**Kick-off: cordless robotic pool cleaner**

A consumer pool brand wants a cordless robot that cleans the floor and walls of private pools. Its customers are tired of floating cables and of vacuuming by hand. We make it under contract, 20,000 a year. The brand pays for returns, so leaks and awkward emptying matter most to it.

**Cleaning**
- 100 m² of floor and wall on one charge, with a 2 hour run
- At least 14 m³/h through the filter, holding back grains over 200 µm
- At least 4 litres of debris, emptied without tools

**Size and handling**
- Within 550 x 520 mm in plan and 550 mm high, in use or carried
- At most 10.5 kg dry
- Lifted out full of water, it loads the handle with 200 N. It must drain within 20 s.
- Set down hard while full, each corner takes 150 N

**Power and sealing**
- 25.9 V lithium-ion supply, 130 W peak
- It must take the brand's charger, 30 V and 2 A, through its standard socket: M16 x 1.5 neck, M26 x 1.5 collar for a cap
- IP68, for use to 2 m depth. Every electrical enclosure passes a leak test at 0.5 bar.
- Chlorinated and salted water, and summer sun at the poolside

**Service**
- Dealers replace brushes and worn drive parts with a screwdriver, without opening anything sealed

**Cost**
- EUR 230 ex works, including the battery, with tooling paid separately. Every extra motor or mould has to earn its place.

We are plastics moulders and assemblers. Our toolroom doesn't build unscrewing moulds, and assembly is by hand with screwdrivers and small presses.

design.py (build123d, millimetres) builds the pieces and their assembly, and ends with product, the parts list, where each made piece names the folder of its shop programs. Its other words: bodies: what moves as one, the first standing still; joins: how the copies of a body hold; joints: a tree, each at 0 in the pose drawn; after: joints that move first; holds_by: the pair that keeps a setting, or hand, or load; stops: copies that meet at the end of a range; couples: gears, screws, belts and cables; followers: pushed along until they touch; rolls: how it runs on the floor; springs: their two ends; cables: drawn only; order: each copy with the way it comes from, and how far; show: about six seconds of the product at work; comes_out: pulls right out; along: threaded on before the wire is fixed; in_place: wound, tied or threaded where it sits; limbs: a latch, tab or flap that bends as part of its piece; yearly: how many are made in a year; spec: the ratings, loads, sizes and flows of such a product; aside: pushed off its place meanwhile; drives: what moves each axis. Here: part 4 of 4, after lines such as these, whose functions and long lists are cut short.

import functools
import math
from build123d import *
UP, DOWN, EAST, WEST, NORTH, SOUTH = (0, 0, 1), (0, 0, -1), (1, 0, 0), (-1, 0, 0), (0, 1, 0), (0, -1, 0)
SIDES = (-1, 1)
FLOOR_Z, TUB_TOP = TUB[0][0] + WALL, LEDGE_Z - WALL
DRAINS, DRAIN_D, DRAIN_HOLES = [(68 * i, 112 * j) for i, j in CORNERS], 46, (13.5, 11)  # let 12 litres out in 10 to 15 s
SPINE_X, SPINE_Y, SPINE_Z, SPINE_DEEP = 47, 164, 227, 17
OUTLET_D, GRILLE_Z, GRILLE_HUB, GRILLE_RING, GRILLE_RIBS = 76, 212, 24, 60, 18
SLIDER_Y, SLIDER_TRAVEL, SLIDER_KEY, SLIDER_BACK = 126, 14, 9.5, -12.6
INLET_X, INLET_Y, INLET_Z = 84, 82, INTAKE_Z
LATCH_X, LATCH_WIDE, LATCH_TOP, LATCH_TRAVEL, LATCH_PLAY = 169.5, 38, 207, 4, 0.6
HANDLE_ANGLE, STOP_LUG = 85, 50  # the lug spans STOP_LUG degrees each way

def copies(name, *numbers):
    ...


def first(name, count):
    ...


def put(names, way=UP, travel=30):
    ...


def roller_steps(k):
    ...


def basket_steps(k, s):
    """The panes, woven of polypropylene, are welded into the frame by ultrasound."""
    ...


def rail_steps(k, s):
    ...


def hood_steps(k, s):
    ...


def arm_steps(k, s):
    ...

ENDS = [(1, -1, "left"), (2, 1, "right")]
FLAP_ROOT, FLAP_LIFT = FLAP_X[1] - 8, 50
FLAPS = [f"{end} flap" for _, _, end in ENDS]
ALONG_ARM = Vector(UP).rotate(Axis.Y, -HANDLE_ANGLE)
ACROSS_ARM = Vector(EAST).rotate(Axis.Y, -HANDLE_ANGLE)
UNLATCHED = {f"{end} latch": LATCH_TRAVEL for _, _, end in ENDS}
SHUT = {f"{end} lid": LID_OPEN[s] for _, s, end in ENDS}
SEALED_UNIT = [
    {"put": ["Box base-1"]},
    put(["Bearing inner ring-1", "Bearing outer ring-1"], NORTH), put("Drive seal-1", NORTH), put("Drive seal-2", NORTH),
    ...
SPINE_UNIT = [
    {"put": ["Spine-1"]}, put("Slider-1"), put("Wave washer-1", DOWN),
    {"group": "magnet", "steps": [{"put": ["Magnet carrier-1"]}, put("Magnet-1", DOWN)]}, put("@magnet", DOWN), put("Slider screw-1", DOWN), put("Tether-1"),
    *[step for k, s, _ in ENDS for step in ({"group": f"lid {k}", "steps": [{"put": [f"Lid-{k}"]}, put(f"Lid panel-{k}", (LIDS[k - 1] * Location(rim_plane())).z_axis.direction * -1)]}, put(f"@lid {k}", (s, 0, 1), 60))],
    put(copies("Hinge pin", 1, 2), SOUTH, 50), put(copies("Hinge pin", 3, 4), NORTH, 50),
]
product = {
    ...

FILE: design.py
    "order": [
        {"put": ["Tub-1"]}, put(first("Drain valve", len(DRAINS)), DOWN), put("Pivot nut-1", NORTH), put("Pivot nut-2", SOUTH),
        *[step for k, s, _ in ENDS for step in hood_steps(k, s)],
        {"group": "sealed unit", "steps": SEALED_UNIT}, {"put": ["@sealed unit"], "path": [[0, -21.5, 0], [0, 0, 230]]}, put(first("Foot screw", 4), DOWN),
        put("Motor pulley-1", NORTH), put("Pulley screw-1", NORTH),
        # The tub now lies on its near side: the first rail's stop blocks hold the rollers upright until the second rail is on.
        put(copies("Guide roller", 1, 2), SOUTH), {"put": ["Track belt-1"], "in_place": "wound"}, *rail_steps(1, -1),
        *[step for k, _, _ in ENDS for step in ({"group": f"roller {k}", "steps": roller_steps(k)}, put(f"@roller {k}", NORTH, 420))],
        {"put": ["Drive belt-1"], "in_place": "wound"}, put(copies("Guide roller", 3, 4), NORTH), {"put": ["Track belt-2"], "in_place": "wound"}, *rail_steps(2, 1),
        put("Shell-1", UP, 170) | {"aside": {f"Latch-{k}": [-s * LATCH_TRAVEL, 0, 0] for k, s, _ in ENDS}},
        {"group": "spine", "steps": SPINE_UNIT}, put("@spine", UP, 60), put("Shell screw-1", SOUTH, 70), put("Shell screw-2", NORTH, 70),
        *[step for k, s, _ in ENDS for step in arm_steps(k, s)],
        {"group": "float", "steps": [{"put": ["Float half-1"]}, put("Float core-1", ACROSS_ARM, 40), put(first("Float nut", 4), ACROSS_ARM, 40), put("Float half-2", ACROSS_ARM, 40)]},
        put("@float", ALONG_ARM, 90),
        *[step for k, s, _ in ENDS for step in (put(copies("Float screw", 2 * k - 1, 2 * k), (0, s, 0), 40), put(f"Arm cover-{k}", (0, s, 0)))],
        *[step for k, s, _ in ENDS for step in basket_steps(k, s)],
    ],
    "show": [
        {"move": UNLATCHED, "seconds": 0.3}, {"move": SHUT, "seconds": 1.2}, {"move": dict.fromkeys(UNLATCHED, 0), "seconds": 0.3},
        {"move": {"slider": SLIDER_TRAVEL}, "seconds": 0.3}, {"light": True, "seconds": 0.2}, {"move": {"handle": HANDLE_ANGLE}, "seconds": 0.9},
        {"move": {"drive": 320, "impeller": 3600, **dict.fromkeys(FLAPS, FLAP_LIFT)}, "seconds": 1.6, "steady": True}, {"move": {"drive": 0, "impeller": 7200, "handle": HANDLE_ANGLE + 35}, "seconds": 1.6, "steady": True},
    ],
    # On a wall the jet's 5.4 N holds it with 0.9 N m, against 0.3 N m from the float.
    "spec": {
        "grams": 9500, "volts": 25.9, "watts": 130, "ip": 68, "run_hours": 2,
        "loads": [{"on": "Float half-1", "newtons": 200, "way": list(ALONG_ARM)}, {"on": "Stop block-1", "newtons": 150, "way": list(UP)}, {"in": "Box base-1", "bar": 0.5}],  # lifted out full of water; set down full with a bump of 3 g; the box's leak test
        "flows": [{"of": "water", "bar": 0.05, "in": [s * (INLET_X + 16), 0, FLOOR_Z + 5], "out": [0, OUTLET_D / 4, SPINE_Z - 5], "open": SHUT | dict.fromkeys(FLAPS, FLAP_LIFT)} for s in SIDES],
    },
}
